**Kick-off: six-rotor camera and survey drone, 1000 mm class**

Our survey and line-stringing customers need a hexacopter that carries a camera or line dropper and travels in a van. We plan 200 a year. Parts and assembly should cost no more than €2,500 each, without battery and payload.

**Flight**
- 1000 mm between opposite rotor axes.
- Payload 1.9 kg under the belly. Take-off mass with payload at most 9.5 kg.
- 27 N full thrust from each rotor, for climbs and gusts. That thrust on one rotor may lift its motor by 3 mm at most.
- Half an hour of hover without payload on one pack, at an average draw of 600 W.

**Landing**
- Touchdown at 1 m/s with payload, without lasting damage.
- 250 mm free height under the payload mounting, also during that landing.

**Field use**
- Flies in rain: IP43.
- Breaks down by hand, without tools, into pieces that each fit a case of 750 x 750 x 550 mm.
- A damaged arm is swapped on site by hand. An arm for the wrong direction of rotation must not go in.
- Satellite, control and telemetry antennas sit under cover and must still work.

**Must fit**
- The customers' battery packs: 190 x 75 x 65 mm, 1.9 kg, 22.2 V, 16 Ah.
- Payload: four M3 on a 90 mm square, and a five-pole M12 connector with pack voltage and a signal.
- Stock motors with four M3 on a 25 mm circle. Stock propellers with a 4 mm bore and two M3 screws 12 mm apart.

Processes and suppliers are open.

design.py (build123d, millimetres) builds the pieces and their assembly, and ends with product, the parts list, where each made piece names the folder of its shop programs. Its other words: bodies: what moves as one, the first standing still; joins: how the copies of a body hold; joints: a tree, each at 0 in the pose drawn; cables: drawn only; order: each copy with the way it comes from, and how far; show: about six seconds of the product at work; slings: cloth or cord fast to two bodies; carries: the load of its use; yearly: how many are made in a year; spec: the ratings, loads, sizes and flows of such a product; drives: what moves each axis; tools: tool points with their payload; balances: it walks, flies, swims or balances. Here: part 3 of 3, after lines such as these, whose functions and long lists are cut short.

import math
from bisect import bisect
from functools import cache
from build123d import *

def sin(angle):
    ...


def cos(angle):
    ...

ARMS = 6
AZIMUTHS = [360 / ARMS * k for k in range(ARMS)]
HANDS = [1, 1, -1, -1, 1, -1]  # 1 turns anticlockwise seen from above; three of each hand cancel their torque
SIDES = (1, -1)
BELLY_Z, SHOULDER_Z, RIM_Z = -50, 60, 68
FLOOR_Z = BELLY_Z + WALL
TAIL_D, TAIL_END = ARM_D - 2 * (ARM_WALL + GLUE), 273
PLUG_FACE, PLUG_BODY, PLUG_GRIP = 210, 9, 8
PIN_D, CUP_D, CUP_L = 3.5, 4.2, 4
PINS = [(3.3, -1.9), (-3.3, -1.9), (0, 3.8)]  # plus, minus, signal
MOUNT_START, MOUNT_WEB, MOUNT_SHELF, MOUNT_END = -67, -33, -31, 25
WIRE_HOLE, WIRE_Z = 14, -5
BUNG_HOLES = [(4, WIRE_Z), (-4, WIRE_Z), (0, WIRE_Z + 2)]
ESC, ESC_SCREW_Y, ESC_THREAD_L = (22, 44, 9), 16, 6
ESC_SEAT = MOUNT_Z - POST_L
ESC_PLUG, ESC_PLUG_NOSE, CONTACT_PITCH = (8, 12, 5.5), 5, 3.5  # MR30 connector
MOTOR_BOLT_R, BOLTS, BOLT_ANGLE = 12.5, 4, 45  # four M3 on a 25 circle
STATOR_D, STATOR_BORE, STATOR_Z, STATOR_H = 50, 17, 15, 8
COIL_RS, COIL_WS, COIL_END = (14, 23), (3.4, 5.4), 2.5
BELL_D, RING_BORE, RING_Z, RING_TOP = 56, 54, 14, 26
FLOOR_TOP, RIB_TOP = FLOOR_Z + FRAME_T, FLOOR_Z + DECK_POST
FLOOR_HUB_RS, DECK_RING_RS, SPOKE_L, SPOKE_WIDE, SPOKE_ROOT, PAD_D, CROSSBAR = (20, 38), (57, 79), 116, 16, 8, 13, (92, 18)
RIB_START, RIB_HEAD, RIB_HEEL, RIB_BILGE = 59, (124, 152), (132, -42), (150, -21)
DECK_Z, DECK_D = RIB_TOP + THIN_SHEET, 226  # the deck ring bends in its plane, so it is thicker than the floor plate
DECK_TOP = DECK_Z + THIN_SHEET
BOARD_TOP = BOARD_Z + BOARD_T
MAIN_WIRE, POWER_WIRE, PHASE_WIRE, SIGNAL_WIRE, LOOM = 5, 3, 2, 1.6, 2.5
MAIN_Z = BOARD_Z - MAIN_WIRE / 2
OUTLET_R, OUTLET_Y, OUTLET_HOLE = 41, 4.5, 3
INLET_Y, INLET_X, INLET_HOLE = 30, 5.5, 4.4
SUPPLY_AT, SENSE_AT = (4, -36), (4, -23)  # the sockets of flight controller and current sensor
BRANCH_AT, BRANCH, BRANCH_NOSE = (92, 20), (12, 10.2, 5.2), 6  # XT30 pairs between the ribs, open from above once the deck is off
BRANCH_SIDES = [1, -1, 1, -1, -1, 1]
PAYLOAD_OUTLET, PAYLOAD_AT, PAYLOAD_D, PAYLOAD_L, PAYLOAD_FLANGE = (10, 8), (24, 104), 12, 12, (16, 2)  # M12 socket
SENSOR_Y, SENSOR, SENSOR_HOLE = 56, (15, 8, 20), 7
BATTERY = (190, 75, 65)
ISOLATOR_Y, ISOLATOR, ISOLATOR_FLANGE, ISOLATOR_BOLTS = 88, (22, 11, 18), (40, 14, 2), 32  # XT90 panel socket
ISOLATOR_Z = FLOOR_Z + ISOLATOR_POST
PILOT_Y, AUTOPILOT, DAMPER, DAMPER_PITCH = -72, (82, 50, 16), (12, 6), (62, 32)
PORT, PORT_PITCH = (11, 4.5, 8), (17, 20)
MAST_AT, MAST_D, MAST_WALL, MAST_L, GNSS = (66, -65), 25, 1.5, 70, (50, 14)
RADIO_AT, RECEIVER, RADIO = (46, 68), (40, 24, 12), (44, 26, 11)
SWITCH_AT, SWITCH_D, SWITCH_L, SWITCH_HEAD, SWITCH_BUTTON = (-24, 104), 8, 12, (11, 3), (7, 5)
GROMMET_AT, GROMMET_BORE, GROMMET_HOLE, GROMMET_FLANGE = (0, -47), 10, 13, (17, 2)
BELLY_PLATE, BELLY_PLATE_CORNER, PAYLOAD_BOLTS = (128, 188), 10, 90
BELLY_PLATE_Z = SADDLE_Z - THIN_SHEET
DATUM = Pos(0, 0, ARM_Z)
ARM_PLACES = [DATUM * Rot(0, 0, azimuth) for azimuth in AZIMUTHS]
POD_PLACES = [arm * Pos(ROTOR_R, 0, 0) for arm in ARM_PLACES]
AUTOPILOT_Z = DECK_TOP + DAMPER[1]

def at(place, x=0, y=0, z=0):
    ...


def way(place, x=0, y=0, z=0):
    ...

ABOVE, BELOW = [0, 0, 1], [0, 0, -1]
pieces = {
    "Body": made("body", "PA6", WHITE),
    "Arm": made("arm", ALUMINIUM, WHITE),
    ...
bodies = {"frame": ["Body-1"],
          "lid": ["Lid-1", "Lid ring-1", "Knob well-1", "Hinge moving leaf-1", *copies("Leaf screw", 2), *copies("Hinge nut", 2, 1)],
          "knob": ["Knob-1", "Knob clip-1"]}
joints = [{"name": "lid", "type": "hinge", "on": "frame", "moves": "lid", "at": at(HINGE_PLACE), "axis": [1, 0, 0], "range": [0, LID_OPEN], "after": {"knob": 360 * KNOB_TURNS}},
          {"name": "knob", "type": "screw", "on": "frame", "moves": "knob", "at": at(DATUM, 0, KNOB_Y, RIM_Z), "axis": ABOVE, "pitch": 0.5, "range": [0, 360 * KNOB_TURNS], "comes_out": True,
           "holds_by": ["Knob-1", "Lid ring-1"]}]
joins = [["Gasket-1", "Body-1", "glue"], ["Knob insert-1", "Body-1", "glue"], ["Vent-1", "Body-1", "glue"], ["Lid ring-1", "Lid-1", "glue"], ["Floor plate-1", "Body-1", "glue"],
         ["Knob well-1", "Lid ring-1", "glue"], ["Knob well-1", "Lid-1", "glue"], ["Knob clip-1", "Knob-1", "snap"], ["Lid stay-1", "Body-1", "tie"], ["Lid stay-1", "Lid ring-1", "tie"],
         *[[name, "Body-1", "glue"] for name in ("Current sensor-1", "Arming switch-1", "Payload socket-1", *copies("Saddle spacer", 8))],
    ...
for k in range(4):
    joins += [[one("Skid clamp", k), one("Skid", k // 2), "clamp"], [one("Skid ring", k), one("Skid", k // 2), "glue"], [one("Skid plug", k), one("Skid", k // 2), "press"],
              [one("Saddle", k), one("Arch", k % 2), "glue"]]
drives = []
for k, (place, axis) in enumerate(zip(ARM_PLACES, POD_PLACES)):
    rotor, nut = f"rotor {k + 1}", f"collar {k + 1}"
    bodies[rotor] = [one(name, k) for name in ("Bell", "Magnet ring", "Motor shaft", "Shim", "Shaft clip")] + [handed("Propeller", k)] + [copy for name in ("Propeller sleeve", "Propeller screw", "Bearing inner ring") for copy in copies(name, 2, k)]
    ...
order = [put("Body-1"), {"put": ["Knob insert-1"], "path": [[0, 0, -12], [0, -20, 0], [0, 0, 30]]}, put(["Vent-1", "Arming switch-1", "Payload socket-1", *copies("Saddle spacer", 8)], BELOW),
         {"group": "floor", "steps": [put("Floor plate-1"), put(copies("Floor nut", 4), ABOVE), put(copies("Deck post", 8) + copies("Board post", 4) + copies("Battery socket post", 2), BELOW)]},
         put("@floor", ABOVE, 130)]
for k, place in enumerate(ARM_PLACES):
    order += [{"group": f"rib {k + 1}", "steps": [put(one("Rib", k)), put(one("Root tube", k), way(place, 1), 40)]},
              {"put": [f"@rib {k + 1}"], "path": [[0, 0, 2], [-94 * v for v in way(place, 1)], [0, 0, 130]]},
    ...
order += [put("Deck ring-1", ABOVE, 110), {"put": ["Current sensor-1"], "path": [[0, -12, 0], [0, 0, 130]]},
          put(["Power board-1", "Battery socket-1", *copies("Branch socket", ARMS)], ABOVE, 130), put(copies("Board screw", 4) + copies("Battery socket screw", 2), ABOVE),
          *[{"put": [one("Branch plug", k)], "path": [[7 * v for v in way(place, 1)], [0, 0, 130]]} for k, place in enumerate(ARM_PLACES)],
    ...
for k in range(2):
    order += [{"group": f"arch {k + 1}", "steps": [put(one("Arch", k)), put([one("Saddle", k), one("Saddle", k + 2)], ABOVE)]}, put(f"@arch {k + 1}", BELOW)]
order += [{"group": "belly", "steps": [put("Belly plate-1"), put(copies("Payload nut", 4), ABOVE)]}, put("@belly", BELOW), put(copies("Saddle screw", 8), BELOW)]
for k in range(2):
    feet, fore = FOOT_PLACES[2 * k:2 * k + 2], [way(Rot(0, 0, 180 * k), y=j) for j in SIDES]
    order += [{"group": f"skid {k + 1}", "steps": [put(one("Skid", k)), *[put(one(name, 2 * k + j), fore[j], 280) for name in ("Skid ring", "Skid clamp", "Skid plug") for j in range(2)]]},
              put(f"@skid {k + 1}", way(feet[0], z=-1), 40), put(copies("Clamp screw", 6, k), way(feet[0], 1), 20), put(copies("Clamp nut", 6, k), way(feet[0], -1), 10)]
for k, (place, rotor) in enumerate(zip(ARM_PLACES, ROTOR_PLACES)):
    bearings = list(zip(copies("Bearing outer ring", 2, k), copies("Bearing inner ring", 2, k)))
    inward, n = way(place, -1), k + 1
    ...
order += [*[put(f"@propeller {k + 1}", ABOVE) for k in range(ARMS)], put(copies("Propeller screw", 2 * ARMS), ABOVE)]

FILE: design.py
# ---- Electrics, all inside the shell
# 22.2 V rail: battery, anti-spark plug (the isolator), current sensor, power board, on 10 AWG; 27 A in hover, 39 A with the payload,
#   and 110 A for seconds, to which the flight controller limits it.
#   Six branches of 16 AWG, 18 A at full thrust: 30 A fuse on the power board, XT30 pair on the floor, MT60 pair in the coupling, MR30 plug in the 40 A speed controller;
#   a second MR30 plug takes three phases to the winding. The payload socket gets 22.2 V behind a 3 A fuse, and a signal lead from the flight controller.
#   Every lead is soldered on the bench and ends in a keyed plug: the board comes out with its battery socket, sensor and six branch sockets.
#   Inside the body the leads are tied to the ribs and wall plates; the ties aren't drawn
# 5 V rail: step-down converter on the power board behind a 2 A fuse, 3 A; one six-core lead takes it to the flight controller with the current and voltage signals.
#   The flight controller feeds and reads the satellite receiver with its compass, the control receiver, the telemetry radio and the arming switch.
# Each speed controller has one signal lead from the flight controller, through the third pole of its MT60 pair. It reads the rotor's angle from
#   back EMF and brakes electrically: there are no encoders or brakes. The arming switch and the radio's motor cut stop all six signals.
RED, DARK, PALE, GREY = "red rubber", "black rubber", "white rubber", "grey rubber"
X, Y, Z = (1, 0, 0), (0, 1, 0), (0, 0, 1)
BACK_X, BACK_Y, BACK_Z = (-1, 0, 0), (0, -1, 0), (0, 0, -1)
RECEPTACLE_END, PLUG_END = PLUG_FACE - PLUG_BODY - CUP_L, PLUG_FACE + PLUG_GRIP + PLUG_BODY + CUP_L
ESC_Z, AUTOPILOT_TOP = ESC_SEAT + ESC[2] / 2, AUTOPILOT_Z + AUTOPILOT[2]
LOOM_R, LOOM_Z, LOOM_PITCH, HOOP, LOOP = 138, 22, 3, 12, 10
ESC_PLUG_END, BRANCH_Z = ESC[0] / 2 + ESC_PLUG[0], FLOOR_Z + BRANCH[2] / 2


def cable(d, finish, *legs):
    """A leg is a place, then pairs of a point and a direction as seen from it."""
    return {"d": d, "finish": finish, "through": [["frame", at(place, *point), way(place, *heading)] for place, *spots in legs for point, heading in spots]}


def port(column, row):
    """A socket on top of the flight controller."""
    return (column - 1.5) * PORT_PITCH[0], PILOT_Y + (row - 0.5) * PORT_PITCH[1], AUTOPILOT_TOP - PORT[2] / 2


def lifted(point, high):
    return point[0], point[1], point[2] + high


cables = []
for side, finish in zip(SIDES, (RED, DARK)):
    x, plug_top, bend = side * INLET_X, ISOLATOR_Z + 2 * ISOLATOR[2], ISOLATOR_Z - MAIN_Z
    cables += [cable(MAIN_WIRE, finish, (DATUM, ((x, BATTERY[1] / 2, plug_top + 20), Y), ((x, ISOLATOR_Y - 20, plug_top + 20), Y), ((x, ISOLATOR_Y, plug_top), BACK_Z))),
               cable(MAIN_WIRE, finish, (DATUM, ((x, ISOLATOR_Y, ISOLATOR_Z), BACK_Z), ((x, ISOLATOR_Y - bend, MAIN_Z), BACK_Y), ((x, INLET_Y, MAIN_Z), BACK_Y)))]
for k, place in enumerate(ARM_PLACES):
    for side, finish, pin in zip(SIDES, (RED, DARK), PINS):
        lie = BRANCH_SIDES[k]
        y, low, inside = lie * BRANCH_AT[1] + side * BRANCH[1] / 4, BOARD_TOP + POWER_WIRE / 2, (6 * lie + 2 * side, -3)
        cables += [cable(POWER_WIRE, finish, (place, ((OUTLET_R, side * OUTLET_Y, low), (1, 0.7 * lie, 0)), ((RIB_START - 6, y - 14 * lie, low - 1), (1, 0.9 * lie, -0.3)), ((BRANCH_AT[0] - BRANCH[0], y, BRANCH_Z), X))),
                   cable(POWER_WIRE, finish, (place, ((BRANCH_AT[0] + BRANCH[0], y, BRANCH_Z), X), ((SPOKE_L - 1, y, RIB_TOP - 7), Z), ((SPOKE_L - 1, y - 5 * lie, RIB_TOP + 7), (0, -0.7 * lie, 1)),
                                              ((RIB_HEAD[0] + 3, *inside), X), ((RIB_HEAD[1] + 3, *inside), X), ((RECEPTACLE_END - 12, *pin), X), ((RECEPTACLE_END, *pin), X)))]
    # In the arm the signal lead is screened, and as thick as the supply's. All three loop over the speed controller, so it drops out of the pod on its cover.
    for finish, pin, hole, row in zip((RED, DARK, PALE), PINS, BUNG_HOLES, (1, -1, 0)):
        y, bend = row * CONTACT_PITCH, (WIRE_Z - ESC_Z) / 2
        cables.append(cable(POWER_WIRE, finish, (place, ((PLUG_END, *pin), X), ((TAIL_END, *pin), X)),
                            (POD_PLACES[k], ((MOUNT_START, *hole), X), ((MOUNT_SHELF, *hole), X), ((ESC_PLUG_END, y, WIRE_Z), X), ((ESC_PLUG_END + bend, y, ESC_Z + bend), BACK_Z), ((ESC_PLUG_END, y, ESC_Z), BACK_X))))
    for row, finish in ((-1, RED), (0, "yellow rubber"), (1, DARK)):
        coil_z, rise, riser = STATOR_Z - COIL_END - 0.7, BELL_D / 2 + 2, POD_PLACES[k] * Rot(0, 0, 235 + 8 * row)
        cables.append(cable(PHASE_WIRE, finish, (POD_PLACES[k] * Rot(0, 0, 180), ((ESC_PLUG_END, row * CONTACT_PITCH, ESC_Z), X), ((rise - 3 - row, 5 + row * CONTACT_PITCH, ESC_Z + 8), (0, 0.8, 1))),
                            (riser, ((rise, 0, coil_z - 8), Z), ((rise - 8, 0, coil_z), BACK_X))))
    # The signal leads leave the flight controller toward the nose, and follow the wall behind the wall plates.
    side = 1 if cos(AZIMUTHS[k]) > 0 else -1
    rank = round((sin(AZIMUTHS[k]) > 0.1) - (sin(AZIMUTHS[k]) < -0.1)) + 1
    start, z = port(1.5 + 1.5 * side, 0), LOOM_Z + rank * LOOM_PITCH
    start = (start[0] + side * (rank - 1) * LOOM_PITCH, *start[1:])
    nose = Rot(0, 0, -90) * DATUM
    legs = [(DATUM, (start, Z), ((start[0], start[1], AUTOPILOT_TOP + 3), Z), ((start[0] + side * 4, start[1] - HOOP, z), (0.4 * side, -1, 0)))]
    legs += [(nose * Rot(0, 0, side * angle), ((LOOM_R, 0, z), (0, side, 0))) for angle in range(36, 10 + 60 * rank, 20)]
    cables.append(cable(SIGNAL_WIRE, PALE, *legs, (place, ((SPOKE_L - 2, -side * 16, LOOM_Z - 6), (-0.2, side, -0.6)), ((RIB_HEAD[0], -side * 5, 7), X), ((RIB_HEAD[1] + 3, -side * 5, 7), X),
                                                       ((RECEPTACLE_END - 6, *PINS[2]), X), ((RECEPTACLE_END, *PINS[2]), X))))
riser, inlet = (0, GROMMET_AT[1] + 2.5), port(1, 1)

cables += [
    cable(LOOM, GREY, (DATUM, ((*SUPPLY_AT, BOARD_TOP), Z), ((*riser, DECK_Z), Z), ((*riser, AUTOPILOT_TOP), Z),
                       (((riser[0] + inlet[0]) / 2, (riser[1] + inlet[1]) / 2, AUTOPILOT_TOP + LOOP), (inlet[0] - riser[0], inlet[1] - riser[1], 0)), ((*inlet[:2], AUTOPILOT_TOP), BACK_Z), (inlet, BACK_Z))),
    cable(SIGNAL_WIRE, GREY, (DATUM, ((*SENSE_AT, BOARD_TOP), Z), ((INLET_X, SENSE_AT[1] + HOOP, DECK_Z - 4), Y), ((INLET_X, INLET_Y, DECK_Z - 7.5), Y), ((INLET_X, SENSOR_Y - SENSOR[1] / 2, DECK_Z - 7.5), Y))),
    cable(LOOM, DARK, (DATUM, (port(2, 0), Z), (lifted(port(2, 0), 20), Z), ((MAST_AT[0] - MAST_D / 2 - 2 * LOOM, MAST_AT[1], DECK_TOP + MAST_L), Z))),
    cable(LOOM, DARK, (DATUM, ((*PAYLOAD_OUTLET, BOARD_TOP), Z), ((PAYLOAD_OUTLET[0] + 5, PAYLOAD_OUTLET[1] + LOOP, DECK_Z - 5), (0.3, 1, 0)), ((PAYLOAD_AT[0] + 2, SENSOR_Y, DECK_Z - 5), Y),
                       ((PAYLOAD_AT[0] + 2, PAYLOAD_AT[1] - HOOP, DECK_Z - 5), Y), ((PAYLOAD_AT[0] + 2, PAYLOAD_AT[1], BELLY_Z + PAYLOAD_L), BACK_Z)))]
for side, (x, y), high, socket in ((-1, SWITCH_AT, SWITCH_L, port(1, 0)), (1, (PAYLOAD_AT[0] - 2, PAYLOAD_AT[1]), PAYLOAD_L, port(2, 1))):
    beside = (side * 2.6, riser[1])
    cables.append(cable(SIGNAL_WIRE, GREY, (DATUM, ((x, y, BELLY_Z + high), Z), ((x, y - HOOP, DECK_Z - 5), BACK_Y), ((x, SENSOR_Y, DECK_Z - 5), BACK_Y), ((side * LOOP, 0, DECK_Z - 3), BACK_Y),
                                            ((beside[0], beside[1] + LOOP, DECK_Z - LOOP), BACK_Y), ((*beside, DECK_Z), Z), ((*beside, AUTOPILOT_TOP + 8), Z), (lifted(socket, HOOP), BACK_Z), (socket, BACK_Z))))
for side, unit in zip(SIDES, (RADIO, RECEIVER)):
    start, low, round_x = port(1.5 + 1.5 * side, 1), DECK_TOP + 6, BATTERY[0] / 2 + 8
    cables.append(cable(LOOM, GREY, (DATUM, (start, Z), (lifted(start, 6), Z), ((side * 44, -50, AUTOPILOT_TOP + 14), (side, 0.2, 0)), ((side * 84, -48, low + 6), (side, 0.2, -0.4)),
                                     ((side * round_x, -26, low), Y), ((side * round_x, 36, low), Y), ((side * 78, RADIO_AT[1], low), (-side, 0, 0)), ((side * (RADIO_AT[0] + unit[0] / 2), RADIO_AT[1], low), (-side, 0, 0)))))

# Each rotor's share in a yaw, less the part that would roll the drone.
ROLL = sum(hand * cos(azimuth) for hand, azimuth in zip(HANDS, AZIMUTHS)) / (ARMS / 2)
YAW = [hand - ROLL * cos(azimuth) for hand, azimuth in zip(HANDS, AZIMUTHS)]


def spin(seconds, turns):
    return {"move": {f"rotor {k + 1}": round(360 * turns(k)) for k in range(ARMS)}, "seconds": seconds, "steady": True}


product = {
    "name": "Six-rotor drone, 1000 mm wheelbase",
    "yearly": 200,
    "pieces": pieces,
    "bodies": bodies,
    "joins": joins,
    "joints": joints,
    "slings": [["Lid stay-1", "frame", "lid"]],
    "drives": drives,
    "tools": [{"on": "Belly plate-1", "at": at(DATUM, z=BELLY_PLATE_Z), "payload_kg": 1.9}],
    "balances": True,  # it flies
    "cables": cables,
    "order": order,
    "show": [spin(1.5, lambda k: 1), spin(1.5, lambda k: 3), spin(1.5, lambda k: 5 + YAW[k] / 2), spin(1.5, lambda k: 7 + (YAW[k] + round(sin(AZIMUTHS[k]))) / 2)],
    "carries": [{"on": ["Belly plate-1"], "newtons": 19}],
    "spec": {"grams": 5600,
             "volts": 22.2, "watts": 600, "run_hours": 0.5, "ip": 43,
             "mates": [["Motor base-1", f"PCD {2 * MOTOR_BOLT_R:g}"], ["Belly plate-1", f"holes {PAYLOAD_BOLTS}"]],
             "loads": [{"on": "Motor base-1", "newtons": 27, "way": ABOVE}]},  # full thrust of one rotor
}
